We want a six-axis collaborative robot arm in the catalogue, for technical schools, university labs and small shops that load machines or put small parts together without a fence. Plan on 600 a year. It carries 5 kg, reaches 886.5 mm from the shoulder axis to the centre of the last wrist joint, and comes back to a point within 0.2 mm. Every joint should manage at least 130°/s. The base and the tool need to turn at least 300° either way from the middle, the elbow and the other wrist joints at least 150°. It stands upright on a bench, and two people have to lift it there, so stay under 27 kg.

Our benches have four M8 holes on a 148 mm circle, plus two 6 mm dowels on the same circle, 10 mm off the centre line. Keep the foot inside 190 mm. The tool face is ISO 9409-1-50-4-M6. Our grippers have an eight-pin M8 plug: 24 V at up to 0.7 A, four digital lines and two analogue ones. The control box is a separate job. It talks CAN and gives 48 V, 200 W on average and 2 kW for moments; tell us how you want that switched.

Rooms get up to 40 °C, with dust and splashes, so IP54. No cable on the outside for a student to snag. People should be able to teach it by leading it by hand. It has to stop when it touches someone, even with one fault in the electronics, and stay put when the power goes. After a stop we must be able to free anyone who is pinned. Our service people need to take the arm apart at any joint with hand tools.

---

The worst case for the shoulder and elbow is the arm stretched level. The payload alone puts 5 × 9.81 × 0.8865 = 43 N m on the shoulder. With estimated link masses, the arm adds about 68: upper arm 9 kg at 0.2 m, forearm 3.6 kg at 0.6 m, first wrist 1.45 kg at 0.78 m, the rest 2.05 kg at 0.89 m. So J2 holds about 110 N m, J3 about 45 and J4 about 7. J1 turns about the vertical and only has to accelerate the arm.

**Two sizes of joint, six times**

The loads fall into two groups, so I want two joint modules, three of each, or 1,800 a year of each size. One size throughout would be simpler, but a large joint with its housing weighs about 4.7 kg against 1.45 for a small one. Three large ones in the wrist add some 10 kg, and 3.25 × 9.81 × (0.784 + 0.784 + 0.887) = 78 N m at the shoulder. That makes about 190 N m, and 34 kg against the 27 allowed.

For gearing, a planetary with 3 arcminutes of backlash moves the wrist 0.77 mm at full reach, against the 0.2 allowed. I take hollow strain wave units with built-in crossed rollers: size 25 for J1 to J3, size 14 for the wrist. The large motor gives 1.44 N m at 3,000 rpm. At 100:1 and 80% efficiency that is 115 N m, which barely holds the arm; at 160:1 the joint does only 113°/s. At 120:1 I get 138 N m, rated 135, and 150°/s. The peak is 200 N m, which leaves 90 for speeding up. The small joints, at 100:1, do 180°/s; the reducer limits them to 14 N m rated and 35 peak.

A spring-applied brake on each motor shaft closes when its supply goes. The large one holds 1.5 × 120 = 180 N m and the small one 0.3 × 100 = 30, both well above the static loads.

**Folding the arm, and keeping it stiff**

The reach splits into 408 + 376 + 102.5 mm. Nearly equal links matter: 500 and 284 would leave a hole of 216 mm radius round the shoulder that the first wrist joint can't enter. With both links in one plane, tubes of 86 and 75 mm would still overlap for the first 155 mm from the elbow at 150° of bend. So a cast elbow sets the forearm 121.5 mm to the side.

The upper arm is a 6061 tube, Ø86 with a 6 mm wall. Its ends are bored to Ø76, and there the 200 N m peak gives under 10 MPa, and about three times that at the screw holes, against some 95 that 6061-T6 bears in fatigue. Stiffness sets the size: a Ø60 × 3 tube would bend 5.5 times as much. The forearm tube is Ø75 with a 5 mm wall.

The housings are A356. Each is a barrel with a branch and a cored cable way, which would be mostly chips if milled from solid. At 1,800 a year a permanent die makes sense, with the inside, the faces and the holes machined. The elbow, at 600, is sand cast. Caps and collars are moulded PC-ABS. The base, flanges and motor carriers are turned 6061, because they carry the fits.

**Wires through the middle**

With no cable outside, everything passes along the joint axes. A cable tube is pressed into each output flange and runs back through the hollow motor shaft. In the large joint it is Ø19 in a 20 mm bore, and carries a bundle of up to 5.3 mm in a bore of 15. The tube also brings the output angle to the rear, where a second encoder disc sits opposite the motor's, with one read head between them. Nineteen bits are 0.0007°, or 0.01 mm at full reach.

J1 turns 360° either way, and about 160 mm of its trunk lies on the axis: 2,200°/m. Fine-stranded AWG20 bears 2,550, but the CAN pair beside it only 2,450, so this trunk must pass a twisting test before release. J6 has only about 110 mm, or 3,300°/m, too much for a twisted pair, so four single AWG28 wires, which bear 4,400, cross there. A tie or clip on each side of every joint keeps the twist in that stretch.

**Stopping, and letting go**

I ask the control box for four 48 V lines: drive, gate drivers, brakes and control, beside CAN and a 24 V stop line that any joint's monitor can pull low. In a stop the drives ramp down, then, after 0.5 s at most, a two-channel relay in the box opens the first three. A resistor there takes the braking energy. The bridges are dead, the brakes shut, and the controllers stay awake. To free someone, the box switches only the brake line back on, in pulses for the shoulder and elbow, and the chosen joint is pushed by hand.

Each drive board has a controller and a separate monitor. They read different encoders, and either can stop the joint. Contact shows up in motor current and in the difference between the encoders. A button at the tool end switches on hand guiding.

**Coming apart at any joint**

Once a module is stacked, its reducer covers the screws of its output flange. I therefore put those screws in pockets open to the side, under a rubber band. Each has a keyhole beside it. Roll the band back, take out the locating screw, slacken the others two turns with an open spanner, and a short twist frees the module. Friction carries the torque: ten M4 at 5.3 kN on a 50 mm radius with a coefficient of 0.15 hold about 400 N m, twice the peak. Eight M3 at 3 kN hold 110 in the wrist. The faces must be degreased.

Motor, brake and motor encoder are built as a cartridge on the bench. Each module is then stacked from its output flange upward, so a straight driver reaches every screw. J1 and J2 go on the base, J3 on the elbow, and J6, J5 and J4 on the tool flange. The two link tubes join these three groups, with a plug pair in each. The forearm is bonded at the elbow but only screwed at the wrist, so that J4 can be changed.

**Against the brief**

The monitor's own shunts and the brakes' hand releases, which I ask for below, aren't in the model that follows yet. No arm may go out without them, or without the brake pulses from the box.

- Payload 5 kg: met on rated torque at every joint. J4 allows the load's centre about 120 mm in front of the tool face: 49 N × 0.237 m + 2 = 13.6 N m of 14. J2 then holds about 118 of 135.
- Reach: met, 886.5 mm.
- Return within 0.2 mm: to be tested.
- Speed: met, 150 and 180°/s.
- Travel: met by the wires' ratings, with J1's trunk still to pass its twisting test. Base and tool turn ±360°; the drives and cables of the others allow ±175°. In use the bench limits the shoulder, and beyond about 160° of elbow bend the wrist meets the shoulder, still past the 150 asked. Software keeps the links apart; there are no hard stops.
- Mass: met on estimate, about 24 kg of 27: 3 × 4.7 + 3 × 1.45 for the joints and about 5.5 for base, links and wires; to be weighed.
- Bench and foot: met, four 8.5 mm holes and two 6 mm dowel holes on 148 mm, the dowels 10 mm off the centre line, foot Ø170.
- Tool face: met, four M6 on a 50 mm circle, Ø63 spigot, Ø31.5 recess and 6 mm pin hole.
- Gripper supply: met by rating, 24 V at 0.8 A, with all six signals.
- Control box: to be tested. At its 42 A peak the drive rail alone takes the full 2 kW, and the other three lines can add 1.45 A, or 70 W, so the controllers must hold the drives a little lower. The 200 W average depends on the cycle. With 70 W on those three lines, 130 are left for the drives, so the heaviest cycle must be worked out, and slowed if it needs more.
- 40 °C: to be tested. I estimate 72 °C in J2's winding, holding 5 kg stretched out in 45 °C air; current is cut back from 90.
- IP54: to be tested. Caps have foam gaskets and turning seams have lipped bands.
- No outside cables: met from the base socket to the tool socket; the gripper's own lead is outside.
- Leading by hand: button and sensing are there; the feel is to be tested.
- Stop on contact, with one fault: not met with a bad shunt, otherwise to be tested. Both channels share the current shunts, which is the weak point: one that reads low misleads both. The monitor must get shunts of its own, and room for them on both sizes of drive board has to be worked out.
- Staying put without power: met, by the brake torques above.
- Freeing a person: not met after a power cut or with a dead board, otherwise to be tested. It needs power from the control box and a working board in that joint, as the brakes have no hand lever. With the shoulder's brake open, the arm's weight must also be held: up to 118 / 0.887 = 133 N at the wrist, less the gear's friction, or plus it to lift the arm off someone. Each brake must get a hand release that works with the cap on and shuts when let go. The box opens the shoulder's and elbow's brakes only in short pulses, so that an arm that slips sinks only a small step. Whether box or hand opens these two, one person must take the arm's weight before another works the release, or it sinks onto whoever is under it; a label on the cap of both joints says so. Room for the hand release beside the brake and its way through the cap, which must stay IP54, have to be worked out, and the length of a pulse tested.
- Apart at any joint: met, with a penalty. Only bare contacts pass the cable tubes, so they must be pushed out of their plugs first. The base has no hatch either; changing its socket means taking the arm off at J1.
- 600 a year: the processes suit it; not costed.

design.py (build123d, millimetres) builds the pieces and their assembly, and ends with product, the parts list, where each made piece names the folder of its shop programs. Its other words: bodies: what moves as one, the first standing still; joins: how the copies of a body hold; joints: a tree, each at 0 in the pose drawn; couples: gears, screws, belts and cables; order: each copy with the way it comes from, and how far; show: about six seconds of the product at work; stands: false if it is held, hung or bolted down; mounted: what a wall, door or bench holds; yearly: how many are made in a year; spec: the ratings, loads, sizes and flows of such a product; drives: what moves each axis; tools: tool points with their payload; unit: two parts of one bought reducer or screw; harnesses: wires and cables with their ends, holds and runs, cut to length. Part 1 of 3:

FILE: design.py
"""Six-axis collaborative arm, 5 kg payload, 886.5 mm reach."""
import functools
import math
from collections import defaultdict
from types import SimpleNamespace

from build123d import *


# ---- Axes
SHOULDER_HEIGHT, SHOULDER_OFFSET = 122, 140.5
UPPER_ARM, ELBOW_OFFSET, FOREARM = 408, 121.5, 376
WRIST_OFFSET, TOOL_LENGTH = 102.5, 94
SHOULDER_ANGLE, ELBOW_ANGLE, WRIST1_ANGLE, WRIST2_ANGLE = -45, 95, 40, 45  # from the upright, stretched arm
SWING, FULL_SWING = 175, 360

# ---- Fits and fastenings
PILOT_PLAY, SPIGOT_PLAY, GLUE_GAP, RUN_PLAY, BEARING_GRIP = 0.03, 0.08, 0.06, 0.05, 0.01  # on diameter
CENTRE_PLAY = 0.01  # gauged to H6/h5: the pilots that centre the wave generator and the output encoder
FLAT_PLAY = 0.1  # across driving flats
LEAD, EDGE = 0.5, 0.3  # lead-in chamfer, broken edge
PITCH = {2: 0.4, 2.5: 0.45, 3: 0.5, 4: 0.7, 5: 0.8, 6: 1}
CLEAR = {2.5: 2.9, 3: 3.4, 4: 4.5, 5: 5.5}
HEAD = {2.5: 4.5, 3: 5.5, 4: 7, 5: 8.5}  # ISO 4762
KEY = {2.5: 2, 3: 2.5, 4: 3}
FLATS = {3: 5.5, 4: 7, 5: 8}  # hexagon heads and posts
HEX_HEIGHT = {3: 2, 4: 2.8}  # ISO 4017
CAPTIVE_D, CAPTIVE_THICK = {3: 7, 4: 8}, {3: 0.6, 4: 0.8}  # washers of ISO 10644 screws

# ---- Joint modules: z runs along the axis toward the cap, x along the branch, from where the two cross
SEAM_SLANT, CREASE_SLANT, CAP_DRAFT, CORE_DRAFT = 15, 20, 1, 2
CAP_LAP, BEAD_PROUD, BEAD_HEIGHT, BEAD_ROUND = 4, 2, 6.5, 1.7
CUFF_PROUD, CUFF_WIDTH, SEAM_GAP = 0.6, 6.5, 0.7  # the small housing's step in front of the cap's bead
CAP_WALL, CAP_SEAT = 2.6, 2
RIM_REBATE, LAP_PLAY, LAP_LEAD = 0.5, 0.45, 0.4  # a side: the cap's lip clears the cast rim by the first two together
GASKET, GASKET_SQUEEZE, GASKET_WIDTH = 3, 1, 3.3  # closed-cell foam
GROOVE_PITCH, GROOVE_WIDTH, GROOVE_DEPTH, GROOVES_A_SIDE = 6, 3, 0.8, 8
GROOVE_STARTS = {-2: 21, -1: 31, 0: 38, 1: 43, 2: 47}  # grooves that leave the middle plain
GROOVES_AT_SCREWS, GROOVE_STOP, CAP_BEVEL_X, CAP_BEVEL = (5, 6), 27, 51, 40
LABEL, LABEL_THICK = (30, 40), 0.2  # fits the plain middle of a large cap
CAST_STOCK = 1.5
RING_HEIGHT = 2.2
RING_FLOAT, RING_PLAY, BAND_STRETCH, LIP_ROOT, LIP_TIP = 0.3, 0.5, 1, 1, 0.3
FACE_CORD, FACE_GROOVE, FACE_GROOVE_DEPTH = 1, 1.3, 0.75  # O-rings on the reducer's faces: squeezed 25%, groove 81% full
PILOT_CORD, PILOT_GROOVE, PILOT_GROOVE_DEPTH, RING_LEAD = 1.5, 2, 1.15, 0.8  # O-ring on the carrier's pilot: 23% and 77%
CIRCLIP_PLAY, SHIM, SHIM_RANGE = 0.1, 1, 0.6  # the encoder shims are chosen from 0.4 to 1.6 in steps of 0.1
LOCATOR_BACK, LOCATOR_BORE = 4, 6
LOCATOR_HOLE, LOCATOR_SINK, POCKET_CORNER = 3.1, 0.5, 4.2
FLAT_DEPTH, WAVE_HUB, WASHER_GAP, WASHER_SQUEEZE, BRAKE_PILOT, PLATE_LIP = 0.5, 6, 1, 0.5, 1, 2
WINDING_GAP = 0.5  # round the motor's end windings
SNAP_THICK, SNAP_WIDTH, SNAP_MOUTH, SNAP_LAND = 1.2, 1.75, 3, 1.3  # snap rings SW 25 and SW 17, and the journal beyond their groove
DISC_HEIGHT, DISC_TRACK, READ_GAP, CHIP, HEAD_THICK = 4.5, 1, 0.5, 1, 1.2
HEAD_ANGLES, BRIDGE_ANGLES, ENCODER_M, BRIDGE_FOOT, DISC_COLLAR = (70, 250), (0, 180), 2.5, 7, 0.5
TUBE_HUB, TUBE_LEDGE, GUARD_LENGTH, GUARD_LIP, RING_SHOULDER = 7, 1.5, 5, 1, 0.7
GUARD_GRIP, SEAL_GRIP = 0.08, 0.2  # on diameter
BOARD_THICK, POST_PLAY, BRAKE_PLUG_Y, ENCODER_PLUG_Y = 1.6, 0.2, -9.5, 0.6
ANCHOR_THICK, ANCHOR_TONGUE, ANCHOR_HEAD, ANCHOR_LEG, ANCHOR_HOLE = 1.2, 4, 1.2, 2.4, 2
STRAP_WIDTH, STRAP_THICK, STRAP_PLAY, STRAP_BITE, STRAP_HEAD, GROMMET_GRIP = 2.5, 1, 0.1, 0.2, 3.5, 0.9  # a grommet's bore is this share of its bundle
HEADER_PITCH, PEG_BACK, PEG_HOLE = 2.5, 7.18, 1.7  # right-angle Nano-Fit headers
TIE_BACK, TIE_Y, TIE_HOLE, TIE_SPAN = 3.5, -15, 3, 6.5
BRAKE_ANGLES, SET_SCREW, DISC_SCREW_TURN = (45, 135, 225, 315), 4, 20
DISC_SCREW_Z = (DISC_HEIGHT - DISC_TRACK) / 2

LARGE = SimpleNamespace(
    name="Large", ratio=120, rated=135, peak=200, speed=150,
    barrel_d=117, nose_d=115, branch_d=114, branch_x=70, crease_z=-35, seam_z=45.5, blend=3,
    cap_top=80, cap_crown=0, cap_round=5, cap_roof=3, cap_recess=11, post_r=48, post_angles=(45, 135, 225, 315), post_m=5,
    face_z=-70.5, rim_d=111.6, rim_thick=4.5, land_d=111.6, band_d=114.4, band_z=-70.5, ring_d=117,
    bore_d=108, skirt_d=111.4, deck_thick=9, deck_bore=64, pilot_depth=3,
    spigot_d=90, spigot_length=7.5, spigot_bore=74, dish=4, spanner_room=8.3, pocket_back=5.5, lip_reach=2, lip_travel=1,
    hat_ring=85, spline_ring=67, pilot_ring=61, circlip=1.2, circlip_bore=22.9, circlip_land=1.7, circlip_back=3, circlip_lug=4.4,  # O-ring bores, DIN 471 24 x 1.2
    bolt_m=4, bolt_r=50, bolt_angles=(30, 60, 90, 120, 150, 210, 240, 270, 300, 330), bolt_length=12, bolt_depth=9.5, keyhole_turn=8, keyhole_eye=8.5,
    gear_z=-61, gear_d=110, gear_length=37, gear_pilot=84, hat_thick=3.3, race_length=26.5, race_d=88, roller=3,  # size 25 hat-type unit
    spline_d=85, spline_thick=10, wave_d=61.2, gear_r=51, spline_r=38.5, gear_screws=12, spline_screws=16,
    amps=11, brake_amps=0.15, stator_d=85, stator_bore=52, stack_z=-6.5, stack=20, winding=6, rotor_bore=28,
    shaft_d=25, bearing_d=37, bearing_width=7, seal_d=32, seal_width=4, front_bearing_z=-17, washer=0.4, snap_bore=24.2,  # 61805, snap ring SW 25
    carrier_d=106, carrier_top=21.5, carrier_flat=46, plate_top=26, lead_notch=14, lead_gauge=16, phases="UVW",
    stay_r=47.5, stay_angles=(30, 90, 150, 210, 270, 330),
    brake_d=72, brake_length=14, brake_r=32, brake_m=3, brake_sink=3, disc_d=50,
    tube_d=19, tube_bore=15, tube_grip=0.06, tip_seal=(22, 28, 4), tube_bearing=(17, 23, 4),  # 61703
    board_post=35, board_stud=15, cap_post=13, cap_stud=8,
    board_d=107, board_flats=((0, 39), (270, 42)), trunk_hole=14, bundle=5.3, grommet_d=8, anchor_span=17, anchor_beam=2.5,
    headers={"tube": ((-42, 3.75), 0, 2, 4), "branch": ((-2, -11.75), 0, 2, 4), "wrist": ((-38, -9), 0, 1, 2)})  # Nano-Fit: pin 1, turn, rows, pins

SMALL = SimpleNamespace(
    name="Small", ratio=100, rated=14, peak=35, speed=180,
    barrel_d=75.5, nose_d=74, branch_d=73, branch_x=49, crease_z=-26, seam_z=32.5, blend=2,
    cap_top=62, cap_crown=2.4, cap_round=3, cap_roof=2, cap_recess=9, post_r=30, post_angles=(60, 180, 300), post_m=3,
    face_z=-53.5, rim_d=73.4, rim_thick=3.5, land_d=71, band_d=73.4, band_z=-51, ring_d=74,
    bore_d=68, skirt_d=71, deck_thick=7, deck_bore=35, pilot_depth=2,
    spigot_d=54, spigot_length=7, spigot_bore=44, dish=2, spanner_room=6.8, pocket_back=4.7, lip_reach=1.3, lip_travel=0.7,
    hat_ring=49, spline_ring=37, pilot_ring=32, circlip=1, circlip_bore=15.2, circlip_land=1.5, circlip_back=2.2, circlip_lug=3.7,  # O-ring bores, DIN 471 16 x 1
    bolt_m=3, bolt_r=31, bolt_angles=tuple(22.5 + 45 * k for k in range(8)), bolt_length=10, bolt_depth=8, keyhole_turn=12, keyhole_eye=7.5,
    gear_z=-46.5, gear_d=70, gear_length=28.5, gear_pilot=48, hat_thick=2.8, race_length=19, race_d=52, roller=2,  # size 14 hat-type unit
    spline_d=50, spline_thick=6, wave_d=33.8, gear_r=32, spline_r=22, gear_screws=8, spline_screws=8,
    amps=2.8, brake_amps=0.1, stator_d=50, stator_bore=30, stack_z=-3, stack=8, winding=3.5, rotor_bore=19,
    shaft_d=17, bearing_d=26, bearing_width=5, seal_d=23, seal_width=3, front_bearing_z=-12.5, washer=0.3, snap_bore=16.4,  # 61803, snap ring SW 17
    carrier_d=67, carrier_top=10.5, carrier_flat=27.5, plate_top=14, lead_notch=10, lead_gauge=22, phases="WVU",
    stay_r=29, stay_angles=(40, 140, 220, 320),
    brake_d=46, brake_length=12, brake_r=20, brake_m=2.5, brake_sink=2, disc_d=30,
    tube_d=11, tube_bore=8, tube_grip=0.04, tip_seal=(14, 20, 3), tube_bearing=(10, 15, 4),  # 61700
    board_post=32, board_stud=10, cap_post=10, cap_stud=6,
    board_d=67.5, board_flats=((0, 19.5), (225, 25.5)), trunk_hole=7, bundle=3.5, grommet_d=5.5, anchor_span=11, anchor_beam=1.2,
    headers={"tube": ((-28.2, 8.8), -15, 1, 2), "branch": ((-10.5, -8.5), -12, 1, 2), "motor": ((8, 16), 0, 1, 3)})

for j in (LARGE, SMALL):  # the stack along the axis, from the output to the cap
    j.bolt_z = j.face_z + j.rim_thick
    j.nose_z = j.gear_z + RING_FLOAT + RING_HEIGHT
    j.boss_z = j.gear_z + j.hat_thick - 1.5
    j.tube_z = j.face_z + j.dish + TUBE_LEDGE
    j.tip_seal_z = j.boss_z + TUBE_HUB
    j.tip_z = j.tip_seal_z + 0.5
    j.spline_z = j.gear_z + j.gear_length
    j.deck_z = j.spline_z + j.deck_thick
    j.sunk_z = j.deck_z - j.bolt_m - 0.5
    j.floor_z = j.front_bearing_z + j.bearing_width
    j.plate_z = j.carrier_top - 1.5
    j.lead_z = j.stack_z + j.stack + j.winding / 2
    j.trough_z = j.stack_z - j.winding - WINDING_GAP
    j.wave_z = j.spline_z - j.spline_thick - WAVE_HUB
    j.circlip_z = j.wave_z - j.circlip - CIRCLIP_PLAY
    j.wave_seat_z = j.circlip_z - j.circlip_land
    j.pilot_ring_z = (j.spline_z + j.deck_z) / 2
    j.brake_z = j.plate_top - BRAKE_PILOT
    j.rear_bearing_z = j.brake_z - j.bearing_width  # the fixed bearing: the brake shuts in its outer ring, a circlip its inner ring
    j.snap_z, j.brake_hub_z = j.brake_z - CIRCLIP_PLAY, j.brake_z + SNAP_THICK + SNAP_LAND
    j.washer_z = j.front_bearing_z - WASHER_GAP
    j.brake_top = j.brake_z + j.brake_length
    j.disc_z = j.brake_top + 0.3
    j.shaft_top = j.disc_z + DISC_HEIGHT
    j.head_z = j.shaft_top + READ_GAP + CHIP
    j.output_disc_z = j.head_z + HEAD_THICK + CHIP + READ_GAP
    j.output_screw_z = j.output_disc_z + DISC_HEIGHT - DISC_SCREW_Z
    j.tube_bearing_z = j.output_disc_z + DISC_HEIGHT + DISC_COLLAR
    j.bridge_top = j.tube_bearing_z + j.tube_bearing[2]
    j.tube_top = j.bridge_top - SHIM_RANGE
    j.board_z = j.plate_top + j.board_post
    j.strap_z = j.board_z + BOARD_THICK + j.anchor_beam + STRAP_PLAY + STRAP_WIDTH / 2
    j.grommet_length = STRAP_WIDTH + j.anchor_beam
    j.seat_z = j.board_z + BOARD_THICK + j.cap_post
    j.rim_z = j.seam_z + CAP_LAP - (GASKET - GASKET_SQUEEZE) / math.cos(math.radians(SEAM_SLANT))
    j.end_d, j.shaft_bore = j.shaft_d - 1, j.tube_d + 1
    j.across_flats = j.end_d - 2 * FLAT_DEPTH
    j.shaft_bearing, j.shaft_seal = (j.shaft_d, j.bearing_d, j.bearing_width), (j.shaft_d, j.seal_d, j.seal_width)
    j.tip_d, j.tube_seat, j.tube_foot = j.tip_seal[0], j.tube_bearing[0], j.tube_d - 1
    j.motor_shim, j.output_shim = (j.end_d, j.end_d + 5), (j.tube_seat, j.tube_d + 1)
    j.output_hub_r, j.disc_room = j.tube_seat / 2 + SET_SCREW, j.disc_d / 2 + 1
    j.head_width, j.bridge_width = 2 * j.output_hub_r + 3, 2 * j.output_hub_r + 5
    j.eye_room = j.bolt_r * math.sin(math.radians(j.keyhole_turn)) + j.keyhole_eye / 2 + 0.1
    j.pillar_turn = math.degrees(math.asin(j.eye_room / j.gear_r) - math.asin(j.spanner_room / j.gear_r)) / 2  # the reducer's screws stand midway between the pockets
    j.gear_angles = [j.bolt_angles[0] + j.pillar_turn + 360 * (k - 0.5) / j.gear_screws for k in range(j.gear_screws)]
    j.spline_angles = [360 * (k + 0.5) / j.spline_screws for k in range(j.spline_screws)]

# ---- Base
BASE_D, BASE_THICK, NECK_D, BASE_TOP = 170, 20, 120, SHOULDER_HEIGHT + LARGE.face_z
FOOT_R, FOOT_HOLE, FOOT_ANGLES, FOOT_DOWEL, FOOT_DOWEL_Y = 74, 8.5, (45, 135, 225, 315), 6, 10
BASE_FLOOR, SOCKET_Z, SOCKET_THREAD, SOCKET_PITCH, SOCKET_SEAT, SOCKET_SPOT = 19, 33.5, 20, 1, 58, 24
SOCKET_D, SOCKET_LENGTH, SOCKET_SHANK, SOCKET_PINS = 20, 18, 13, ((6.5, 8), (3, 6))  # radius and count: drive rail, control lines; earth in the middle
WELL_D, WELL_FLOOR = 60, 5  # the trunk's slack loop lies here
EARTH_AT, EARTH_LUG, FLOOR_THREAD = (36, 0), 0.8, 8.5
CLIP_AT, CLIP_BORE, CLIP_REACH, CLIP_THICK, CLIP_WIDTH = (-36, 0), 5, 8, 1.2, 9

# ---- Upper arm: z runs along the tube from the branch's face
UPPER_D = 86
UPPER_WALL, UPPER_SEAT, PLATE_D, PLATE_THICK, PLATE_SEAT, LAP_LENGTH, LAP_BORE = 6, 76, 109, 7, 4, 30, 65
UPPER_LENGTH = UPPER_ARM - 2 * (LARGE.branch_x + PLATE_THICK)
LAP_SCREW_Z, LAP_ANGLES, SINK_D, SCREW_SINK = 8, (45, 135, 225, 315), 7, 0.14
COLLAR = ((57.4, 0), (57.2, 3.5), (56.2, 8), (53.3, 13.5), (49.2, 19.5), (46.4, 25), (45.5, 29.5))  # radius, height
COLLAR_ROOM = ((55.3, 0), (55.1, 3.5), (54.1, 7.8), (51.4, 12.6), (47.3, 18.5), (44.3, 24.4), (43.2, 29.5))
COLLAR_SCREW_R, COLLAR_ANGLES, COLLAR_BORE, COLLAR_SPLIT = 49.5, (14.5, 165.5), 5.2, 0.1
COLLAR_BOSS, COLLAR_SEAT = 8.4, 2.5

# ---- Forearm: in the elbow, x runs along the tube and z toward the elbow joint
FORE_D, FORE_START, TRIM_WIDTH, TRIM_D = 75, 68, 8, 76
TRIM_GROOVE_Z, TRIM_GROOVE, TRIM_GROOVE_DEPTH = 2.5, 0.6, 0.3
FORE_WALL, FORE_SEAT, FORE_LAP, TRIM_SEAT, FORE_SCREW_Z, FORE_ANGLES = 5, 68, 22, 74.2, 4.4, tuple(range(0, 360, 45))
ADAPTOR_RIM, ADAPTOR_LENGTH = 1.5, 19
SADDLE_Z, SADDLE_WIDTH, SADDLE_HEIGHT, SADDLE_THREAD, SADDLE_SLOT, ELBOW_BUNDLE = 15, 8, 8.5, 5, (3.2, 1.5), 3.7  # in the elbow's neck
FORE_LENGTH = FOREARM - SMALL.branch_x - ADAPTOR_RIM - FORE_START
ELBOW_FACE = ELBOW_OFFSET + LARGE.face_z
ELBOW_ROWS = (  # (x, z) inside the bend, (x, z) outside it, width
    ((57, ELBOW_FACE), (-57, ELBOW_FACE), 114), ((57.1, 47.5), (-54.5, 24), 111), ((57.7, 44.2), (-43, -2), 105), ((59.2, 41.2), (-22, -22), 96),
    ((61.7, 39), (6, -33), 86), ((64.7, 37.9), (37, -37), 78.5), ((FORE_START, 37.5), (FORE_START, -37.5), FORE_D))
ELBOW_WALL, ELBOW_RING, ELBOW_BORE = 6.5, 14, 56

# ---- Tool end: ISO 9409-1-50-4-M6
TOOL_D, TOOL_SPIGOT, TOOL_SPIGOT_LENGTH, TOOL_RECESS, TOOL_RECESS_DEPTH = 74, 63, 7, 31.5, 11
TOOL_BOLT_R, TOOL_BOLT_ANGLES, TOOL_THREAD, TOOL_PIN, TOOL_PIN_DEPTH = 25, (45, 135, 225, 315), 9, 6, 6
TOOL_BOLT, TOOL_MOUTH, PORT_PINS = 6, 7, ((1.6, 7),)
PORT_Z, PORT_D, PORT_END, BUTTON_ANGLE, BUTTON_D, BUTTON_END = -73, 8, 44, 45, 9.5, 42.5
BUTTON_FLATS, BUTTON_COLLAR = 10, 2.5
TOOL_FLOOR, PORT_THREAD, PORT_PITCH, PORT_SEAT, PORT_SPOT, PORT_SHANK = -80, 8, 0.75, 36, 12, 9
TOOL_BOARD_D, TOOL_POST, TOOL_POST_R, TOOL_POST_ANGLES, TOOL_STUD = 52, 6, 20, (90, 180, 270), 6
TOOL_BOARD_TURN, TOOL_BOARD_FLAT, TOOL_BUNDLE, TOOL_TIE = BUTTON_ANGLE / 2, 17, 1.9, (-9.5, 1)
TOOL_BOARD_Z = TOOL_FLOOR + TOOL_POST
TOOL_NETS = ("GND", "+24V", "IO1", "IO2", "IO3", "IO4", "AI1", "AI2")  # pins of the tool socket
CONTROL_NETS = ("+48V_CTRL", "GND", "CANH", "CANL", "+48V_GATE", "+48V_BRAKE", "STOP")  # pins of the control plugs


# ======== Sketches and cutters that several pieces share

def tan(degrees):
    return math.tan(math.radians(degrees))


def around(r, angle, z=0):
    return (r * math.cos(math.radians(angle)), r * math.sin(math.radians(angle)), z)


def ring_of(r, angles, z=0):
    return [around(r, a, z) for a in angles]


def radial(r, angle, z):
    """A place on a round face, with its z pointing outward."""
    return Location(Plane(around(r, angle, z), x_dir=(0, 0, 1), z_dir=around(1, angle)))


def slanted(z, angle=SEAM_SLANT):
    """A plane that crosses the axis at z and rises toward the branch."""
    return Plane((0, 0, z), x_dir=(1, 0, tan(angle)), z_dir=(-tan(angle), 0, 1))


def branch_face(j):
    return Plane((j.branch_x, 0, 0), x_dir=(0, 0, 1), z_dir=(1, 0, 0))


def broken(corners):
    """The points of an outline whose corners are (radius, z) or (radius, z, chamfer)."""
    points = []
    for k, (r, z, *size) in enumerate(corners):
        for other in (corners[k - 1], corners[(k + 1) % len(corners)]) if size else ():
            share = size[0] / math.dist((r, z), other[:2])
            points.append((r + (other[0] - r) * share, z + (other[1] - z) * share))
        if not size and (r, z) not in points[-1:]:
            points.append((r, z))
    return points


def half_section(corners, plane=Plane.XZ):
    with BuildSketch(plane) as sketch:
        Polygon(*broken(corners), align=None)
    return sketch.sketch


def sleeve(bore, d, z0, z1, edge=0):
    """The outline of a plain ring."""
    return [(r, z, edge) if edge else (r, z) for r, z in ((bore / 2, z0), (d / 2, z0), (d / 2, z1), (bore / 2, z1))]


def face_groove(ring):
    """Bore and outside of the groove for an O-ring that seals on a face."""
    return ring + 2 * (FACE_CORD - FACE_GROOVE), ring + 2 * FACE_CORD


def double_d(j, z):
    """The bore of a hub on the motor shaft's two flats."""
    with BuildSketch(Plane.XY.offset(z)) as sketch:
        Circle(j.end_d / 2)
        Rectangle(j.end_d + 1, j.across_flats, mode=Mode.INTERSECT)
    return sketch.sketch


def hexagon(across, z):
    with BuildSketch(Plane.XY.offset(z)) as sketch:
        RegularPolygon(across / 2, 6, major_radius=False)
    return sketch.sketch


UP, DOWN = (Align.CENTER, Align.CENTER, Align.MIN), (Align.CENTER, Align.CENTER, Align.MAX)
DRILL_PAST, REAM_STOCK = 1.6, 0.2


@functools.cache
def blind_hole(d, depth, core=None):
    """A tapped hole, or with a core size a reamed one, and the drilled hole under it."""
    with BuildPart() as hole:
        Cylinder(d / 2, depth, align=DOWN)
        Cylinder((core or d - PITCH[d]) / 2, depth + DRILL_PAST, align=DOWN)
    return hole.part


@functools.cache
def sunk_hole():
    """Through a tube's wall, for ISO 10642 M3."""
    with BuildPart() as hole:
        revolve(half_section([(0, -8), (CLEAR[3] / 2, -8), (CLEAR[3] / 2, (CLEAR[3] - SINK_D) / 2), (SINK_D / 2, 0), (SINK_D / 2, 1), (0, 1)]), Axis.Z)
    return hole.part


# ======== Joint module: made pieces, each in the size LARGE or SMALL

def tee(j, d):
    """A barrel and its branch, blended, longer than the housing at all three ends."""
    with BuildPart() as body:
        Cylinder(d / 2, 2 * j.cap_top, rotation=(0, 0, 180))
        with BuildSketch(branch_face(j).offset(10)):
            Circle(j.branch_d / 2)
        extrude(amount=-j.branch_x - 10)
        fillet(body.edges().filter_by(GeomType.BSPLINE), j.blend)
    return body.part


def housing_cuff(j):
    with BuildPart() as cuff:
        Cylinder(j.barrel_d / 2 + CUFF_PROUD, 2 * j.cap_top, rotation=(0, 0, 180))
        split(bisect_by=slanted(j.seam_z - CUFF_WIDTH), keep=Keep.TOP)
        split(bisect_by=slanted(j.seam_z - SEAM_GAP), keep=Keep.BOTTOM)
    return cuff.part


def housing_rebate(j):
    """The cast step under the cap's lip."""
    with BuildPart() as rebate:
        revolve(half_section(sleeve(j.barrel_d - 2 * RIM_REBATE, j.barrel_d + 4, 0, j.cap_top)), Axis.Z)
        split(bisect_by=slanted(j.seam_z - SEAM_GAP), keep=Keep.TOP)
    return rebate.part


def housing_skin(j, stock=0, branch_stock=0):
    with BuildPart() as skin:
        add(split(tee(j, j.barrel_d), slanted(j.crease_z, CREASE_SLANT), Keep.TOP, mode=Mode.PRIVATE))
        add(split(tee(j, j.nose_d), slanted(j.crease_z, CREASE_SLANT), Keep.BOTTOM, mode=Mode.PRIVATE))
        add(housing_rebate(j), mode=Mode.SUBTRACT)
        if j is SMALL:
            add(housing_cuff(j))
        split(bisect_by=Plane.XY.offset(j.nose_z - stock), keep=Keep.TOP)
        split(bisect_by=slanted(j.rim_z + stock), keep=Keep.BOTTOM)
        split(bisect_by=branch_face(j).offset(branch_stock), keep=Keep.BOTTOM)
    return skin.part


def housing_throat(j):
    """The cored cable way from the branch, over the reducer's skirt, into the barrel."""
    r, sill = j.spigot_d / 2 - CAST_STOCK, j.deck_z + CAST_STOCK + 1.5
    with BuildPart() as throat:
        with Locations(branch_face(j).offset(10)):
            Cone(r - j.branch_x * tan(CORE_DRAFT), r + 10 * tan(CORE_DRAFT), j.branch_x + 10, align=DOWN)
        revolve(half_section([(0, j.face_z), (j.barrel_d / 2, j.face_z), (j.barrel_d / 2, sill - 1.5), (j.bore_d / 2 - 6, sill), (0, sill)]), Axis.Z, mode=Mode.SUBTRACT)
    return throat.part


def housing_bore(j):
    """The turned inside from the nose to the rim: skirt, reducer pilot, bulkhead, motor room."""
    pilot_z = j.spline_z - j.pilot_depth
    return [(j.skirt_d / 2 + EDGE, j.nose_z), (j.skirt_d / 2, j.nose_z + EDGE), (j.skirt_d / 2, pilot_z), (j.spline_d / 2, pilot_z, LEAD), (j.spline_d / 2, j.spline_z),
            (j.deck_bore / 2, j.spline_z, 0.15), (j.deck_bore / 2, j.deck_z, RING_LEAD), (j.bore_d / 2, j.deck_z), (j.bore_d / 2, j.cap_top)]


def make_housing(j):
    with BuildPart() as housing:
        add(housing_skin(j))
        add(housing_throat(j), mode=Mode.SUBTRACT)
        revolve(half_section([(0, j.nose_z), *housing_bore(j), (0, j.cap_top)]), Axis.Z, mode=Mode.SUBTRACT)
        revolve(half_section(sleeve(*face_groove(j.spline_ring), j.spline_z, j.spline_z + FACE_GROOVE_DEPTH)), Axis.Z, mode=Mode.SUBTRACT)
        with Locations(ring_of(j.spline_r, j.spline_angles, j.deck_z)):
            CounterBoreHole(CLEAR[j.bolt_m] / 2, HEAD[j.bolt_m] / 2 + 0.25, j.deck_z - j.sunk_z, j.deck_thick)
        with Locations(ring_of(j.stay_r, j.stay_angles, j.deck_z)):
            Cylinder(j.bolt_m / 2, j.deck_thick + j.pilot_depth, align=DOWN, mode=Mode.SUBTRACT)
        if j is LARGE:
            with Locations((j.branch_x - LOCATOR_BACK, 0, j.branch_d / 2)):
                Hole(LOCATOR_BORE / 2, 3)
        with Locations(branch_face(j)):
            add(coupling_socket(j), mode=Mode.SUBTRACT)
    return housing.part


def coupling_holes(j):
    """The tapped ring in a coupling face at z = 0, and the cross hole for its locating screw."""
    with BuildPart() as holes:
        with Locations(ring_of(j.bolt_r, j.bolt_angles)):
            add(blind_hole(j.bolt_m, j.bolt_depth))
        with Locations(radial(j.spigot_d / 2 - 1, 0, -LOCATOR_BACK)):
            Cylinder(1.5, 17, rotation=(0, 0, 90), align=UP)
    return holes.part


def locator_hole(j, face_z=0):
    """The plain hole in a spigot that the locating screw's end enters."""
    with BuildPart() as hole:
        with Locations(radial(j.spigot_d / 2, 0, face_z - LOCATOR_BACK)):
            Cylinder(LOCATOR_HOLE / 2, 14, align=DOWN)
    return hole.part


def coupling_socket(j):
    """The bore for a spigot, and the holes round it."""
    r, depth = j.spigot_d / 2, j.spigot_length + 0.5
    with BuildPart() as socket:
        revolve(half_section([(0, -depth), (r, -depth), (r, -LEAD), (r + LEAD, 0), (0, 0)]), Axis.Z)
        add(coupling_holes(j))
    return socket.part


def cap_radius(j, z):
    return j.barrel_d / 2 - (z - j.seam_z) * tan(CAP_DRAFT)


def cap_dome(j, wall=0, roof=0):
    """The cap's drafted drum with its rounded shoulder and crown, or with a wall the room in it."""
    top = j.cap_top - j.cap_crown - roof
    with BuildPart() as dome:
        Cone(cap_radius(j, 0) - wall, cap_radius(j, top) - wall, top, align=UP)
        fillet(dome.edges().sort_by(Axis.Z)[-1], j.cap_round - wall)
        if j.cap_crown:
            foot = cap_radius(j, top) - j.cap_round - 1 - wall / 2
            with Locations((0, 0, top)):
                Cone(foot, foot - j.cap_crown, j.cap_crown, align=UP)
        else:
            split(bisect_by=Plane((CAP_BEVEL_X, 0, j.cap_top), z_dir=(tan(CAP_BEVEL), 0, 1)).offset(-roof), keep=Keep.BOTTOM)
    return dome.part


def cap_grooves(j):
    with BuildSketch(Plane.XY.offset(j.cap_top - GROOVE_DEPTH)) as grooves:
        for k in range(-GROOVES_A_SIDE, GROOVES_A_SIDE + 1):
            length = 2 * GROOVE_STOP if abs(k) in GROOVES_AT_SCREWS else j.barrel_d
            middles = [side * (GROOVE_STARTS[k] + length / 2) for side in (1, -1)] if k in GROOVE_STARTS else [0]
            with Locations([(k * GROOVE_PITCH, y) for y in middles]):
                SlotOverall(length, GROOVE_WIDTH, rotation=90)
    return grooves.sketch


def cap_skin(j):
    with BuildPart() as skin:
        Cone(cap_radius(j, 0) + BEAD_PROUD, cap_radius(j, j.cap_top) + BEAD_PROUD, j.cap_top, align=UP)
        split(bisect_by=slanted(j.seam_z + BEAD_HEIGHT), keep=Keep.BOTTOM)
        fillet(skin.faces().filter_by(GeomType.PLANE).sort_by(Axis.Z)[-1].edges(), BEAD_ROUND)
        add(cap_dome(j))
        split(bisect_by=slanted(j.seam_z), keep=Keep.TOP)
        with Locations(ring_of(j.post_r, j.post_angles, j.seat_z + CAP_SEAT)):
            Cone(j.cap_recess / 2, j.cap_recess / 2 + 0.2, 4, align=UP, mode=Mode.SUBTRACT)
        if not j.cap_crown:
            extrude(cap_grooves(j), 2 * GROOVE_DEPTH, taper=-10, mode=Mode.SUBTRACT)
    return skin.part


def cap_room(j):
    """All that the mould's core forms: the room, the lap over the housing, the screw holes."""
    r = j.barrel_d / 2 + LAP_PLAY
    top = j.seam_z + CAP_LAP + r * tan(SEAM_SLANT) + 1
    with BuildPart() as room:
        Cylinder(r + 2 * BEAD_PROUD, top, align=UP)
        split(bisect_by=slanted(j.seam_z), keep=Keep.BOTTOM)
        Cone(r + top * tan(0.6), r, top, align=UP)
        chamfer(room.edges(Select.NEW).filter_by(GeomType.ELLIPSE), LAP_LEAD)
        split(bisect_by=slanted(j.seam_z + CAP_LAP), keep=Keep.BOTTOM)
        add(cap_dome(j, CAP_WALL, j.cap_roof))
        with Locations(ring_of(j.post_r, j.post_angles, j.seat_z)):
            Cone(j.cap_recess / 2 + 1.8, j.cap_recess / 2 + 2.8, 4, align=UP, mode=Mode.SUBTRACT)
            Cylinder(CLEAR[j.post_m] / 2, CAP_SEAT, align=UP)
    return room.part


def make_cap(j):
    with BuildPart() as cap:
        add(cap_skin(j))
        add(cap_room(j), mode=Mode.SUBTRACT)
    return cap.part


def gasket_edges(j):
    """Half axes of the gasket's outer and inner edge."""
    return [(r / math.cos(math.radians(SEAM_SLANT)), r) for r in (j.barrel_d / 2 - 0.2, j.barrel_d / 2 - 0.2 - GASKET_WIDTH)]


def make_gasket(j):
    outer, inner = gasket_edges(j)
    with BuildPart() as gasket:
        with BuildSketch():
            Ellipse(*outer)
            Ellipse(*inner, mode=Mode.SUBTRACT)
        extrude(amount=GASKET)
    return gasket.part


def flange_outline(j):
    """The hub on the reducer's side holds the cable tube, and the seal round the motor shaft's tip."""
    tip, spigot, pilot, web = j.face_z - j.spigot_length, (j.spigot_d - SPIGOT_PLAY) / 2, (j.gear_pilot - CENTRE_PLAY) / 2, j.face_z + j.dish
    step = [(j.rim_d / 2, j.band_z, EDGE), (j.land_d / 2, j.band_z)] if j.land_d < j.rim_d else []
    bore, foot, seal, top = j.tube_bore / 2, j.tube_foot / 2, j.tip_seal[1] / 2, j.tip_seal_z + j.tip_seal[2]
    return [(bore, web, 1), (j.spigot_bore / 2, web), (j.spigot_bore / 2, tip, EDGE), (spigot, tip, LEAD), (spigot, j.face_z), (j.rim_d / 2, j.face_z, EDGE), *step,
            (j.land_d / 2, j.bolt_z, 0.15), (j.gear_d / 2, j.bolt_z), (j.gear_d / 2, j.gear_z, EDGE), (pilot, j.gear_z), (pilot, j.boss_z, EDGE), (seal + 2.5, j.boss_z), (seal + 2.5, top, LEAD),
            (seal, top, EDGE), (seal, j.tip_seal_z), (foot, j.tip_seal_z, EDGE), (foot, j.tube_z), (bore, j.tube_z)]


def keyhole_slot(j):
    """The slot from a coupling screw to its eye: its turn from the screw, its middle's radius and half its length."""
    return j.keyhole_turn / 2, *around(j.bolt_r, j.keyhole_turn / 2)[:2]


def make_output_flange(j):
    """Each screw's washer lies in a round seat, and so can't slide toward its eye. The pockets take an open spanner:
    with the band rolled back, the locating screw out and the others two turns slack, a short twist frees the module."""
    turn, middle, half = keyhole_slot(j)
    with BuildPart() as flange:
        revolve(half_section(flange_outline(j)), Axis.Z)
        revolve(half_section(sleeve(*face_groove(j.hat_ring), j.gear_z - FACE_GROOVE_DEPTH, j.gear_z)), Axis.Z, mode=Mode.SUBTRACT)
        with BuildSketch(Plane.XY.offset(j.bolt_z)):
            with Locations([Rot(0, 0, a) * Pos(j.bolt_r - j.pocket_back, -j.spanner_room) for a in j.bolt_angles]):
                RectangleRounded(20, j.spanner_room + j.eye_room, POCKET_CORNER, align=Align.MIN)
        extrude(amount=10, mode=Mode.SUBTRACT)
        with BuildSketch(Plane.XY.offset(j.face_z)):
            with Locations(ring_of(j.bolt_r, j.bolt_angles)):
                Circle(CLEAR[j.bolt_m] / 2)
            with Locations(ring_of(j.gear_r, j.gear_angles)):
                Circle(j.bolt_m / 2)
            with Locations(ring_of(j.bolt_r, [a + j.keyhole_turn for a in j.bolt_angles])):
                Circle(j.keyhole_eye / 2)
            with Locations([Rot(0, 0, a + turn) * Pos(middle, 0) for a in j.bolt_angles]):
                Rectangle(CLEAR[j.bolt_m], 2 * half)
        extrude(amount=j.gear_z - j.face_z, mode=Mode.SUBTRACT)
        with Locations(ring_of(j.bolt_r, j.bolt_angles, j.bolt_z)):
            Cylinder(j.keyhole_eye / 2, CAPTIVE_THICK[j.bolt_m], align=DOWN, mode=Mode.SUBTRACT)
        add(locator_hole(j, j.face_z), mode=Mode.SUBTRACT)
    return flange.part


def band_outline(j):
    """From the lip's tip down the bore, and from there up the outside. The foot grips the flange's unbroken land under the pockets.
    The lip is a V-ring's: the sliding ring bends it back by lip_travel, which the sizes of rubber and metal change by 0.4 at most."""
    bore, seat, tip = (j.gear_d - BAND_STRETCH) / 2, (j.land_d - BAND_STRETCH) / 2, j.gear_z + RING_FLOAT + j.lip_travel
    root = tip - j.lip_reach
    inside = [(bore + j.lip_reach, tip), (bore, root), (bore, j.bolt_z + seat - bore), (seat, j.bolt_z), (seat, j.band_z)]
    outside = [(j.band_d / 2, j.band_z), (j.band_d / 2, root - LEAD), (bore + LIP_ROOT, root - LEAD), (bore + j.lip_reach + LIP_TIP, tip - LIP_TIP)]
    return inside, outside


def make_seam_band(j):
    inside, outside = band_outline(j)
    with BuildPart() as band:
        revolve(half_section(inside + outside), Axis.Z)
    return band.part


def ring_outline(j):
    bore, foot, edge = (j.gear_d + RING_PLAY) / 2, j.gear_z + RING_FLOAT, 0.8 if j.ring_d > j.nose_d else 0.2
    return [(bore, foot), (j.ring_d / 2, foot), (j.ring_d / 2, j.nose_z, edge), (bore, j.nose_z, EDGE)]


def make_sliding_ring(j):
    with BuildPart() as ring:
        revolve(half_section(ring_outline(j)), Axis.Z)
    return ring.part


def cable_tube_outline(j):
    r, bore, foot, seat = j.tube_d / 2, j.tube_bore / 2, (j.tube_foot + j.tube_grip) / 2, (j.tube_seat - CENTRE_PLAY) / 2
    return [(bore, j.tube_z, EDGE), (foot, j.tube_z, EDGE), (foot, j.tip_z), (r, j.tip_z, 0.15), (r, j.output_disc_z - SHIM, 0.15),
            (seat, j.output_disc_z - SHIM), (seat, j.tube_top, EDGE), (bore, j.tube_top, EDGE)]


def make_cable_tube(j):
    with BuildPart() as tube:
        revolve(half_section(cable_tube_outline(j)), Axis.Z)
    return tube.part


def guard_outline(j):
    """It is pressed in until its lip meets the tube bearing."""
    seat, lip, top, foot = (j.tube_bore + GUARD_GRIP) / 2, j.tube_seat / 2 + RING_SHOULDER, j.bridge_top + GUARD_LIP, j.bridge_top - GUARD_LENGTH
    bore = j.tube_bore / 2 - 1
    return [(bore, foot), (seat, foot, EDGE), (seat, j.bridge_top), (lip, j.bridge_top), (lip, top, EDGE), (bore, top, 1)]


def make_guard_sleeve(j):
    with BuildPart() as guard:
        revolve(half_section(guard_outline(j)), Axis.Z)
    return guard.part


def seal_z(j):
    return j.washer_z - 0.2 - j.seal_width


def carrier_outline(j):
    tip, pilot, lip, r = j.spline_z + 0.5, (j.deck_bore - CENTRE_PLAY) / 2, j.shaft_d / 2 + 1, j.stator_d / 2
    return [(lip, tip, EDGE), (pilot, tip, LEAD), (pilot, j.deck_z), (j.carrier_d / 2, j.deck_z, 1), (j.carrier_d / 2, j.carrier_top, EDGE), (r, j.carrier_top, EDGE),
            (r, j.stack_z), (r - 1, j.stack_z), (r - 1, j.floor_z), (j.bearing_d / 2, j.floor_z, LEAD), (j.bearing_d / 2, j.washer_z),
            (j.seal_d / 2, j.washer_z, EDGE), (j.seal_d / 2, seal_z(j)), (lip, seal_z(j))]


def pilot_groove(j):
    """Diameter and lower side of the groove for the carrier's O-ring."""
    return j.deck_bore - 2 * PILOT_GROOVE_DEPTH, j.pilot_ring_z - PILOT_GROOVE / 2


def winding_trough(j):
    """Bore and outside of the trough that takes the front end winding, where that reaches below the top of the bearing's seat."""
    return j.stator_bore, j.stator_d - 2


def post_thread(j):
    return j.board_stud - (j.plate_top - j.carrier_top) + 1.5


def make_motor_carrier(j):
    groove_d, groove_z = pilot_groove(j)
    with BuildPart() as carrier:
        revolve(half_section(carrier_outline(j)), Axis.Z)
        revolve(half_section(sleeve(groove_d, j.deck_bore + 1, groove_z, groove_z + PILOT_GROOVE)), Axis.Z, mode=Mode.SUBTRACT)
        if j.trough_z < j.floor_z:
            revolve(half_section(sleeve(*winding_trough(j), j.trough_z, j.floor_z)), Axis.Z, mode=Mode.SUBTRACT)
        split(bisect_by=Plane.YZ.offset(j.carrier_flat), keep=Keep.BOTTOM)  # the cable way
        with Locations((j.carrier_flat, 0, j.stack_z + j.stack)):  # the motor's leads leave here
            Box(12, j.lead_notch, 20, align=UP, mode=Mode.SUBTRACT)
        with Locations(ring_of(j.stay_r, j.stay_angles)):
            Hole(CLEAR[j.bolt_m] / 2)
        with Locations(ring_of(j.post_r, j.post_angles, j.carrier_top)):
            add(blind_hole(j.post_m, post_thread(j)), mode=Mode.SUBTRACT)
    return carrier.part


def plate_outline(j):
    seat, lip, pilot, foot = j.bearing_d / 2, j.seal_d / 2, (j.stator_d - CENTRE_PLAY) / 2, j.rear_bearing_z - PLATE_LIP
    boss = seat + j.bearing_width - 3
    return [(seat, j.rear_bearing_z), (lip, j.rear_bearing_z), (lip, foot, EDGE), (boss, foot, EDGE), (boss, j.plate_z), (pilot, j.plate_z, EDGE), (pilot, j.carrier_top),
            (j.carrier_d / 2, j.carrier_top, EDGE), (j.carrier_d / 2, j.plate_top, EDGE), (j.brake_d / 2, j.plate_top, EDGE), (j.brake_d / 2, j.brake_z), (seat, j.brake_z, EDGE)]


def make_bearing_plate(j):
    with BuildPart() as plate:
        revolve(half_section(plate_outline(j)), Axis.Z)
        split(bisect_by=Plane.YZ.offset(j.carrier_flat), keep=Keep.BOTTOM)
        with Locations(ring_of(j.stay_r, j.stay_angles)):
            Hole(CLEAR[j.bolt_m] / 2)
        with Locations(ring_of(j.post_r, j.post_angles)):
            Hole(CLEAR[j.post_m] / 2)
        with Locations(ring_of(j.brake_r, BRAKE_ANGLES)):
            Hole(j.brake_m / 2)
    return plate.part


def shaft_outline(j, stock=0):
    """With stock, as it is before grinding."""
    bore, end, journal, seat = j.shaft_bore / 2, (j.end_d - PILOT_PLAY) / 2, (j.shaft_d + BEARING_GRIP) / 2 + stock, (j.rotor_bore - GLUE_GAP) / 2
    tip, wave = j.tip_d / 2 + stock, (j.end_d - CENTRE_PLAY) / 2 + stock
    cam, hub, collar = j.spline_z - 0.5, j.brake_hub_z, j.rotor_bore / 2 + 1.5
    return [(bore, j.tip_z), (tip, j.tip_z, LEAD + stock), (tip, j.wave_seat_z), (wave, j.wave_seat_z, EDGE + stock), (wave, cam), (journal, cam, EDGE), (journal, j.floor_z),
            (seat, j.floor_z), (seat, j.floor_z + 1.5), (collar, j.floor_z + 1.5, EDGE), (collar, j.stack_z, EDGE), (seat, j.stack_z), (seat, j.rear_bearing_z, EDGE),
            (journal, j.rear_bearing_z), (journal, hub, EDGE), (end, hub), (end, j.shaft_top, EDGE), (bore, j.shaft_top)]


def make_motor_shaft(j):
    with BuildPart() as shaft:
        revolve(half_section(shaft_outline(j)), Axis.Z)
        revolve(half_section(sleeve(j.circlip_bore, j.shaft_d, j.circlip_z, j.wave_z)), Axis.Z, mode=Mode.SUBTRACT)
        revolve(half_section(sleeve(j.snap_bore, j.rotor_bore, j.snap_z, j.brake_z + SNAP_THICK)), Axis.Z, mode=Mode.SUBTRACT)
        for z, align in ((j.spline_z - 0.5, DOWN), (j.brake_hub_z, UP)):  # flats drive the wave generator and the brake
            with Locations([(0, side * ((j.across_flats - FLAT_PLAY) / 2 + 1), z) for side in (1, -1)]):
                Box(j.end_d, 2, 30, align=align, mode=Mode.SUBTRACT)
    return shaft.part


def seat_outline(j):
    r, bore, foot, top = j.brake_d / 2, j.disc_room, j.brake_top - 1.5, j.head_z + HEAD_THICK
    return [(bore, j.brake_top, EDGE), (r, j.brake_top), (r, foot, EDGE), (r + 1.5, foot, EDGE), (r + 1.5, top, EDGE), (r, top, EDGE), (r, j.head_z), (bore, j.head_z, EDGE)]


def make_encoder_seat(j):
    with BuildPart() as seat:
        revolve(half_section(seat_outline(j)), Axis.Z)
        with Locations(ring_of(j.brake_r, BRAKE_ANGLES, j.head_z)):
            CounterBoreHole(CLEAR[j.brake_m] / 2, HEAD[j.brake_m] / 2 + 0.25, j.brake_sink)
        with Locations(ring_of(j.brake_r, HEAD_ANGLES + BRIDGE_ANGLES, j.head_z)):
            Hole(ENCODER_M / 2)
    return seat.part


def bridge_outline(j):
    r, seat, hub, foot = (j.brake_d - CENTRE_PLAY) / 2, j.tube_bearing[1] / 2, j.output_hub_r + 0.5, j.head_z + BRIDGE_FOOT
    arch = j.output_disc_z + DISC_TRACK + 1
    return [(j.disc_room, j.head_z, EDGE), (r, j.head_z, EDGE), (r, foot, EDGE), (hub + 1.5, foot), (hub + 1.5, j.bridge_top, EDGE), (seat, j.bridge_top, EDGE),
            (seat, j.tube_bearing_z, EDGE), (hub, j.tube_bearing_z), (hub, arch, EDGE), (j.disc_room, arch)]


def make_bearing_bridge(j):
    """Spans the output encoder's disc, and centres it in the same rim as the read head."""
    with BuildPart() as bridge:
        revolve(half_section(bridge_outline(j)), Axis.Z)
        Box(j.barrel_d, j.bridge_width, 2 * j.cap_top, mode=Mode.INTERSECT)
        with Locations(ring_of(j.brake_r, BRIDGE_ANGLES, j.head_z)):
            Hole(CLEAR[ENCODER_M] / 2)
    return bridge.part


def tie_holes(j):
    """A cable tie through these holds the harness that leaves by the branch."""
    return [(j.board_flats[0][1] - TIE_BACK, TIE_Y + side * TIE_SPAN / 2) for side in (1, -1)]


def header_pegs(j):
    return [Pos(*at) * Rot(0, 0, turn) * Pos(PEG_BACK + HEADER_PITCH * (rows - 1), -HEADER_PITCH * k) for at, turn, rows, pins in j.headers.values() for k in (0, pins - 1)]


def anchor_holes(j):
    return [(side * j.anchor_span / 2, -(j.grommet_d + ANCHOR_THICK) / 2) for side in (1, -1)]


def anchor_outline(j):
    """Two legs, the beam that stands on the board, and the tongue, whose head keeps the tie on."""
    inner, outer, tongue = (j.anchor_span - ANCHOR_THICK) / 2, (j.anchor_span + ANCHOR_THICK) / 2, ANCHOR_TONGUE / 2
    neck = j.anchor_beam + STRAP_WIDTH + 2 * STRAP_PLAY
    half = [(inner, 0), (inner, -ANCHOR_LEG), (outer, -ANCHOR_LEG), (outer, j.anchor_beam), (tongue, j.anchor_beam), (tongue, neck),
            (tongue + STRAP_THICK, neck), (tongue + STRAP_THICK, neck + ANCHOR_HEAD)]
    return half + [(-x, y) for x, y in half[::-1]]


def make_trunk_anchor(j):
    """Soldered upright into the drive board beside its middle hole: it takes the trunk's twist and pull."""
    with BuildPart() as anchor:
        with BuildSketch():
            Polygon(*anchor_outline(j), align=None)
        extrude(amount=ANCHOR_THICK)
    return anchor.part


def make_drive_board(j):
    with BuildPart() as board:
        with BuildSketch():
            Circle(j.board_d / 2)
            with Locations([Rot(0, 0, a) * Pos(x, 0) for a, x in j.board_flats]):  # wires come up past the flats
                Rectangle(j.board_d, j.board_d, align=(Align.MIN, Align.CENTER), mode=Mode.SUBTRACT)
            Circle(j.trunk_hole / 2, mode=Mode.SUBTRACT)
            with Locations(anchor_holes(j)):
                Circle(ANCHOR_HOLE / 2, mode=Mode.SUBTRACT)
            with Locations(ring_of(j.post_r, j.post_angles)):
                Circle((j.post_m + POST_PLAY) / 2, mode=Mode.SUBTRACT)
            with Locations(tie_holes(j)):
                Circle(TIE_HOLE / 2, mode=Mode.SUBTRACT)
            with Locations(header_pegs(j)):
                Circle(PEG_HOLE / 2, mode=Mode.SUBTRACT)
        extrude(amount=BOARD_THICK)
    return board.part


# ======== Base, links and tool end

def base_outline():
    bore = LARGE.spigot_d / 2
    return [(0, 0), (BASE_D / 2, 0, LEAD), (BASE_D / 2, BASE_THICK, LEAD), (NECK_D / 2, BASE_THICK, 1.5), (NECK_D / 2, BASE_TOP, 1), (bore, BASE_TOP, LEAD), (bore, BASE_FLOOR),
            (WELL_D / 2, BASE_FLOOR, 1), (WELL_D / 2, WELL_FLOOR), (0, WELL_FLOOR)]


def foot_dowels():
    return [(side * math.sqrt(FOOT_R ** 2 - FOOT_DOWEL_Y ** 2), FOOT_DOWEL_Y, 0) for side in (1, -1)]


def make_base():
    with BuildPart() as base:
        revolve(half_section(base_outline()), Axis.Z)
        with Locations(ring_of(FOOT_R, FOOT_ANGLES)):
            Hole(FOOT_HOLE / 2)
        with Locations(foot_dowels()):
            Hole(FOOT_DOWEL / 2)
        with Locations(Pos(0, 0, BASE_TOP) * Rot(0, 0, 90)):
            add(coupling_holes(LARGE), mode=Mode.SUBTRACT)
        with Locations(radial(NECK_D / 2, 90, SOCKET_Z)):
            Cylinder(SOCKET_SPOT / 2, NECK_D / 2 - SOCKET_SEAT, align=DOWN, mode=Mode.SUBTRACT)
            Cylinder(SOCKET_THREAD / 2, 20, align=DOWN, mode=Mode.SUBTRACT)
        with Locations((*EARTH_AT, BASE_FLOOR), (*CLIP_AT, BASE_FLOOR)):
            add(blind_hole(4, FLOOR_THREAD), mode=Mode.SUBTRACT)
    return base.part

def tube_flange_outline():
    j, lap, top = LARGE, (UPPER_SEAT - GLUE_GAP) / 2, PLATE_THICK + LAP_LENGTH
    spigot = (j.spigot_d - SPIGOT_PLAY) / 2
    return [(LAP_BORE / 2, -j.spigot_length, 1), (spigot, -j.spigot_length, LEAD), (spigot, 0), (PLATE_D / 2, 0, EDGE), (PLATE_D / 2, PLATE_THICK, 1.5),
            (lap, PLATE_THICK), (lap, top, 1), (LAP_BORE / 2, top, 1)]


def collar_screw_angles():
    return [a + half for half in (0, 180) for a in COLLAR_ANGLES]


def make_tube_flange():
    j = LARGE
    with BuildPart() as flange:
        revolve(half_section(tube_flange_outline()), Axis.Z)
        with Locations(ring_of(j.bolt_r, j.bolt_angles, PLATE_THICK)):
            CounterBoreHole(CLEAR[4] / 2, HEAD[4] / 2 + 0.25, PLATE_THICK - PLATE_SEAT)
        add(locator_hole(j), mode=Mode.SUBTRACT)
        with Locations(ring_of(COLLAR_SCREW_R, collar_screw_angles())):
            Hole(1.25)
        with Locations([radial(UPPER_SEAT / 2, a, PLATE_THICK + LAP_SCREW_Z) for a in LAP_ANGLES]):
            Cylinder(1.5, 13, align=DOWN, mode=Mode.SUBTRACT)
    return flange.part


def link_tube_outline(d, wall, length, seat, depth, trim=0):
    """A tube with a bored seat at each end, and with trim a step for a band."""
    step = [(trim / 2, 0, EDGE), (trim / 2, TRIM_WIDTH), (d / 2, TRIM_WIDTH)] if trim else [(d / 2, 0, EDGE)]
    end = [(d / 2 - wall, depth), (seat / 2, depth), (seat / 2, 0, LEAD), *step]
    return end + [(r, length - z, *edge) for r, z, *edge in end[::-1]]


def upper_tube_outline():
    return link_tube_outline(UPPER_D, UPPER_WALL, UPPER_LENGTH, UPPER_SEAT, LAP_LENGTH + 1)


def make_upper_tube():
    with BuildPart() as tube:
        revolve(half_section(upper_tube_outline()), Axis.Z)
        with Locations([radial(UPPER_D / 2, a, z) for z in (LAP_SCREW_Z, UPPER_LENGTH - LAP_SCREW_Z) for a in LAP_ANGLES]):
            add(sunk_hole(), mode=Mode.SUBTRACT)
    return tube.part


def flare(points):
    with BuildPart() as body:
        with BuildSketch(Plane.XZ):
            with BuildLine():
                Spline(*points)
                Polyline(points[-1], (0, points[-1][1]), (0, 0), points[0])
            make_face()
        revolve(axis=Axis.Z)
    return body.part


def collar_skin():
    with BuildPart() as skin:
        add(flare(COLLAR))
        with Locations(ring_of(COLLAR_SCREW_R, COLLAR_ANGLES, PLATE_THICK + COLLAR_SEAT)):
            Cone(COLLAR_BORE / 2 - 0.1, COLLAR_BORE / 2 + 0.2, 18, align=UP, mode=Mode.SUBTRACT)
    return skin.part


def collar_room():
    with BuildPart() as room:
        add(flare(COLLAR_ROOM))
        with BuildSketch(Plane.XY.offset(PLATE_THICK)):
            with Locations([Rot(0, 0, a) * Pos(COLLAR_SCREW_R + 5, 0) for a in COLLAR_ANGLES]):
                SlotCenterToCenter(10, COLLAR_BOSS)
        extrude(amount=20, taper=-1, mode=Mode.SUBTRACT)
        with Locations(ring_of(COLLAR_SCREW_R, COLLAR_ANGLES, PLATE_THICK)):
            Cylinder(CLEAR[2.5] / 2, COLLAR_SEAT, align=UP)
    return room.part


def collar_end(side):
    """What lies beyond one split face. The two faces lean opposite ways, for draft, and so fit those of the other half."""
    with BuildPart() as end:
        with Locations(Pos(side * 35, COLLAR_SPLIT, COLLAR[-1][1] / 2) * Rot(side * CAP_DRAFT, 0, 0)):
            Box(70, 70, 70, align=(Align.CENTER, Align.MAX, Align.CENTER))
    return end.part


def make_collar_half():
    with BuildPart() as collar:
        add(collar_skin())
        add(collar_room(), mode=Mode.SUBTRACT)
        for side in (1, -1):
            add(collar_end(side), mode=Mode.SUBTRACT)
    return collar.part


def elbow_loft(wall=0):
    with BuildPart() as bend:
        for (x0, z0), (x1, z1), width in ELBOW_ROWS:
            inside, outside = Vector(x0, 0, z0), Vector(x1, 0, z1)
            across = inside - outside
            with BuildSketch(Plane((inside + outside) / 2, x_dir=across, z_dir=across.cross(Vector(0, 1, 0)))):
                Ellipse(across.length / 2 - wall, width / 2 - wall)
        loft()
    return bend.part


def elbow_core(prints=0):
    mouth = LARGE.spigot_d - 2 * (CAST_STOCK + 1)
    with BuildPart() as core:
        add(elbow_loft(ELBOW_WALL))
        revolve(half_section([(mouth / 2, ELBOW_FACE - ELBOW_RING), (60, ELBOW_FACE - ELBOW_RING - 3), (60, ELBOW_FACE + 1), (mouth / 2, ELBOW_FACE + 1)]), Axis.Z, mode=Mode.SUBTRACT)
        with Locations((0, 0, ELBOW_FACE - 1)):
            Cylinder(mouth / 2, prints + 2, align=UP)
        with Locations(Plane.YZ.offset(FORE_START - 8)):
            Box(FORE_D, FORE_D, 10, align=UP, mode=Mode.SUBTRACT)
            Cylinder(ELBOW_BORE / 2, FORE_LAP + prints + 9, align=UP)
    return core.part


def elbow_neck():
    return Plane((FORE_START, 0, 0), x_dir=(0, 0, 1), z_dir=(1, 0, 0))


def make_elbow():
    with BuildPart() as elbow:
        add(elbow_loft())
        with Locations(elbow_neck()):
            Cylinder((FORE_SEAT - SPIGOT_PLAY) / 2, FORE_LAP, align=UP)
        chamfer(elbow.faces().sort_by(Axis.X)[-1].edges(), LEAD)
        add(elbow_core(), mode=Mode.SUBTRACT)
        with Locations(Pos(0, 0, ELBOW_FACE) * Rot(0, 0, 180)):
            add(coupling_socket(LARGE), mode=Mode.SUBTRACT)
        with Locations([elbow_neck().location * radial(FORE_SEAT / 2, a, FORE_SCREW_Z) for a in FORE_ANGLES]):
            Cylinder(1.5, 8, align=DOWN, mode=Mode.SUBTRACT)
        with Locations(elbow_neck().location * radial(FORE_SEAT / 2, 180, SADDLE_Z)):
            add(sunk_hole(), mode=Mode.SUBTRACT)
    return elbow.part


def forearm_tube_outline():
    return link_tube_outline(FORE_D, FORE_WALL, FORE_LENGTH, FORE_SEAT, FORE_LAP + 1, TRIM_SEAT)


def make_forearm_tube():
    with BuildPart() as tube:
        revolve(half_section(forearm_tube_outline()), Axis.Z)
        with Locations([radial(TRIM_SEAT / 2, a, z) for z in (FORE_SCREW_Z, FORE_LENGTH - FORE_SCREW_Z) for a in FORE_ANGLES]):
            add(sunk_hole(), mode=Mode.SUBTRACT)
    return tube.part


def make_trim_band():
    with BuildPart() as band:
        revolve(half_section(sleeve(TRIM_SEAT - BAND_STRETCH, TRIM_D, 0, TRIM_WIDTH)), Axis.Z)
        revolve(half_section(sleeve(TRIM_D - 2 * TRIM_GROOVE_DEPTH, TRIM_D + 1, TRIM_GROOVE_Z, TRIM_GROOVE_Z + TRIM_GROOVE)), Axis.Z, mode=Mode.SUBTRACT)
    return band.part


def adaptor_outline():
    j, seat = SMALL, (FORE_SEAT - SPIGOT_PLAY) / 2
    spigot = (j.spigot_d - SPIGOT_PLAY) / 2
    return [(j.spigot_bore / 2, -j.spigot_length, 1), (spigot, -j.spigot_length, LEAD), (spigot, 0), (FORE_D / 2, 0, LEAD), (FORE_D / 2, ADAPTOR_RIM, EDGE),
            (seat, ADAPTOR_RIM), (seat, ADAPTOR_LENGTH, EDGE), (j.spigot_bore / 2, ADAPTOR_LENGTH, 1)]


def make_wrist_adaptor():
    with BuildPart() as adaptor:
        revolve(half_section(adaptor_outline()), Axis.Z)
        add(locator_hole(SMALL), mode=Mode.SUBTRACT)
        with Locations(ring_of(SMALL.bolt_r, SMALL.bolt_angles)):
            Hole(CLEAR[3] / 2)
        with Locations([radial(FORE_SEAT / 2, a, ADAPTOR_RIM + FORE_SCREW_Z) for a in FORE_ANGLES]):
            Cylinder(1.5, 13, align=DOWN, mode=Mode.SUBTRACT)
    return adaptor.part


def tool_flange_outline():
    face, bore, spigot = -TOOL_LENGTH, SMALL.spigot_d / 2, (TOOL_SPIGOT - PILOT_PLAY) / 2
    return [(0, face + TOOL_RECESS_DEPTH), (TOOL_RECESS / 2, face + TOOL_RECESS_DEPTH), (TOOL_RECESS / 2, face, LEAD), (spigot, face, LEAD), (spigot, face + TOOL_SPIGOT_LENGTH),
            (TOOL_D / 2, face + TOOL_SPIGOT_LENGTH, 1), (TOOL_D / 2, SMALL.face_z, EDGE), (bore, SMALL.face_z, LEAD), (bore, TOOL_FLOOR), (0, TOOL_FLOOR)]


def tool_posts():
    return ring_of(TOOL_POST_R, [a + TOOL_BOARD_TURN for a in TOOL_POST_ANGLES], TOOL_FLOOR)


def make_tool_flange():
    with BuildPart() as flange:
        revolve(half_section(tool_flange_outline()), Axis.Z)
        with Locations([Pos(p) * Rot(180, 0, 0) for p in ring_of(TOOL_BOLT_R, TOOL_BOLT_ANGLES, -TOOL_LENGTH)]):
            add(blind_hole(TOOL_BOLT, TOOL_THREAD), mode=Mode.SUBTRACT)
        with Locations(Pos(TOOL_BOLT_R, 0, -TOOL_LENGTH) * Rot(180, 0, 0)):
            add(blind_hole(TOOL_PIN, TOOL_PIN_DEPTH, TOOL_PIN - REAM_STOCK), mode=Mode.SUBTRACT)
        with Locations(ring_of(TOOL_BOLT_R, (0, *TOOL_BOLT_ANGLES), -TOOL_LENGTH)):
            Cone(TOOL_MOUTH / 2, TOOL_MOUTH / 2 - 1, 1, align=UP, mode=Mode.SUBTRACT)
        with Locations((0, 0, SMALL.face_z)):
            add(coupling_holes(SMALL), mode=Mode.SUBTRACT)
        with Locations(tool_posts()):
            add(blind_hole(3, TOOL_STUD + 1), mode=Mode.SUBTRACT)
        with Locations([radial(TOOL_D / 2, a, PORT_Z) for a in (0, BUTTON_ANGLE)]):
            Cylinder(PORT_SPOT / 2, TOOL_D / 2 - PORT_SEAT, align=DOWN, mode=Mode.SUBTRACT)
            Cylinder(PORT_THREAD / 2, 12, align=DOWN, mode=Mode.SUBTRACT)
    return flange.part


def tool_tie_holes():
    return [(TOOL_TIE[0] + side * TIE_SPAN / 2, TOOL_TIE[1]) for side in (1, -1)]
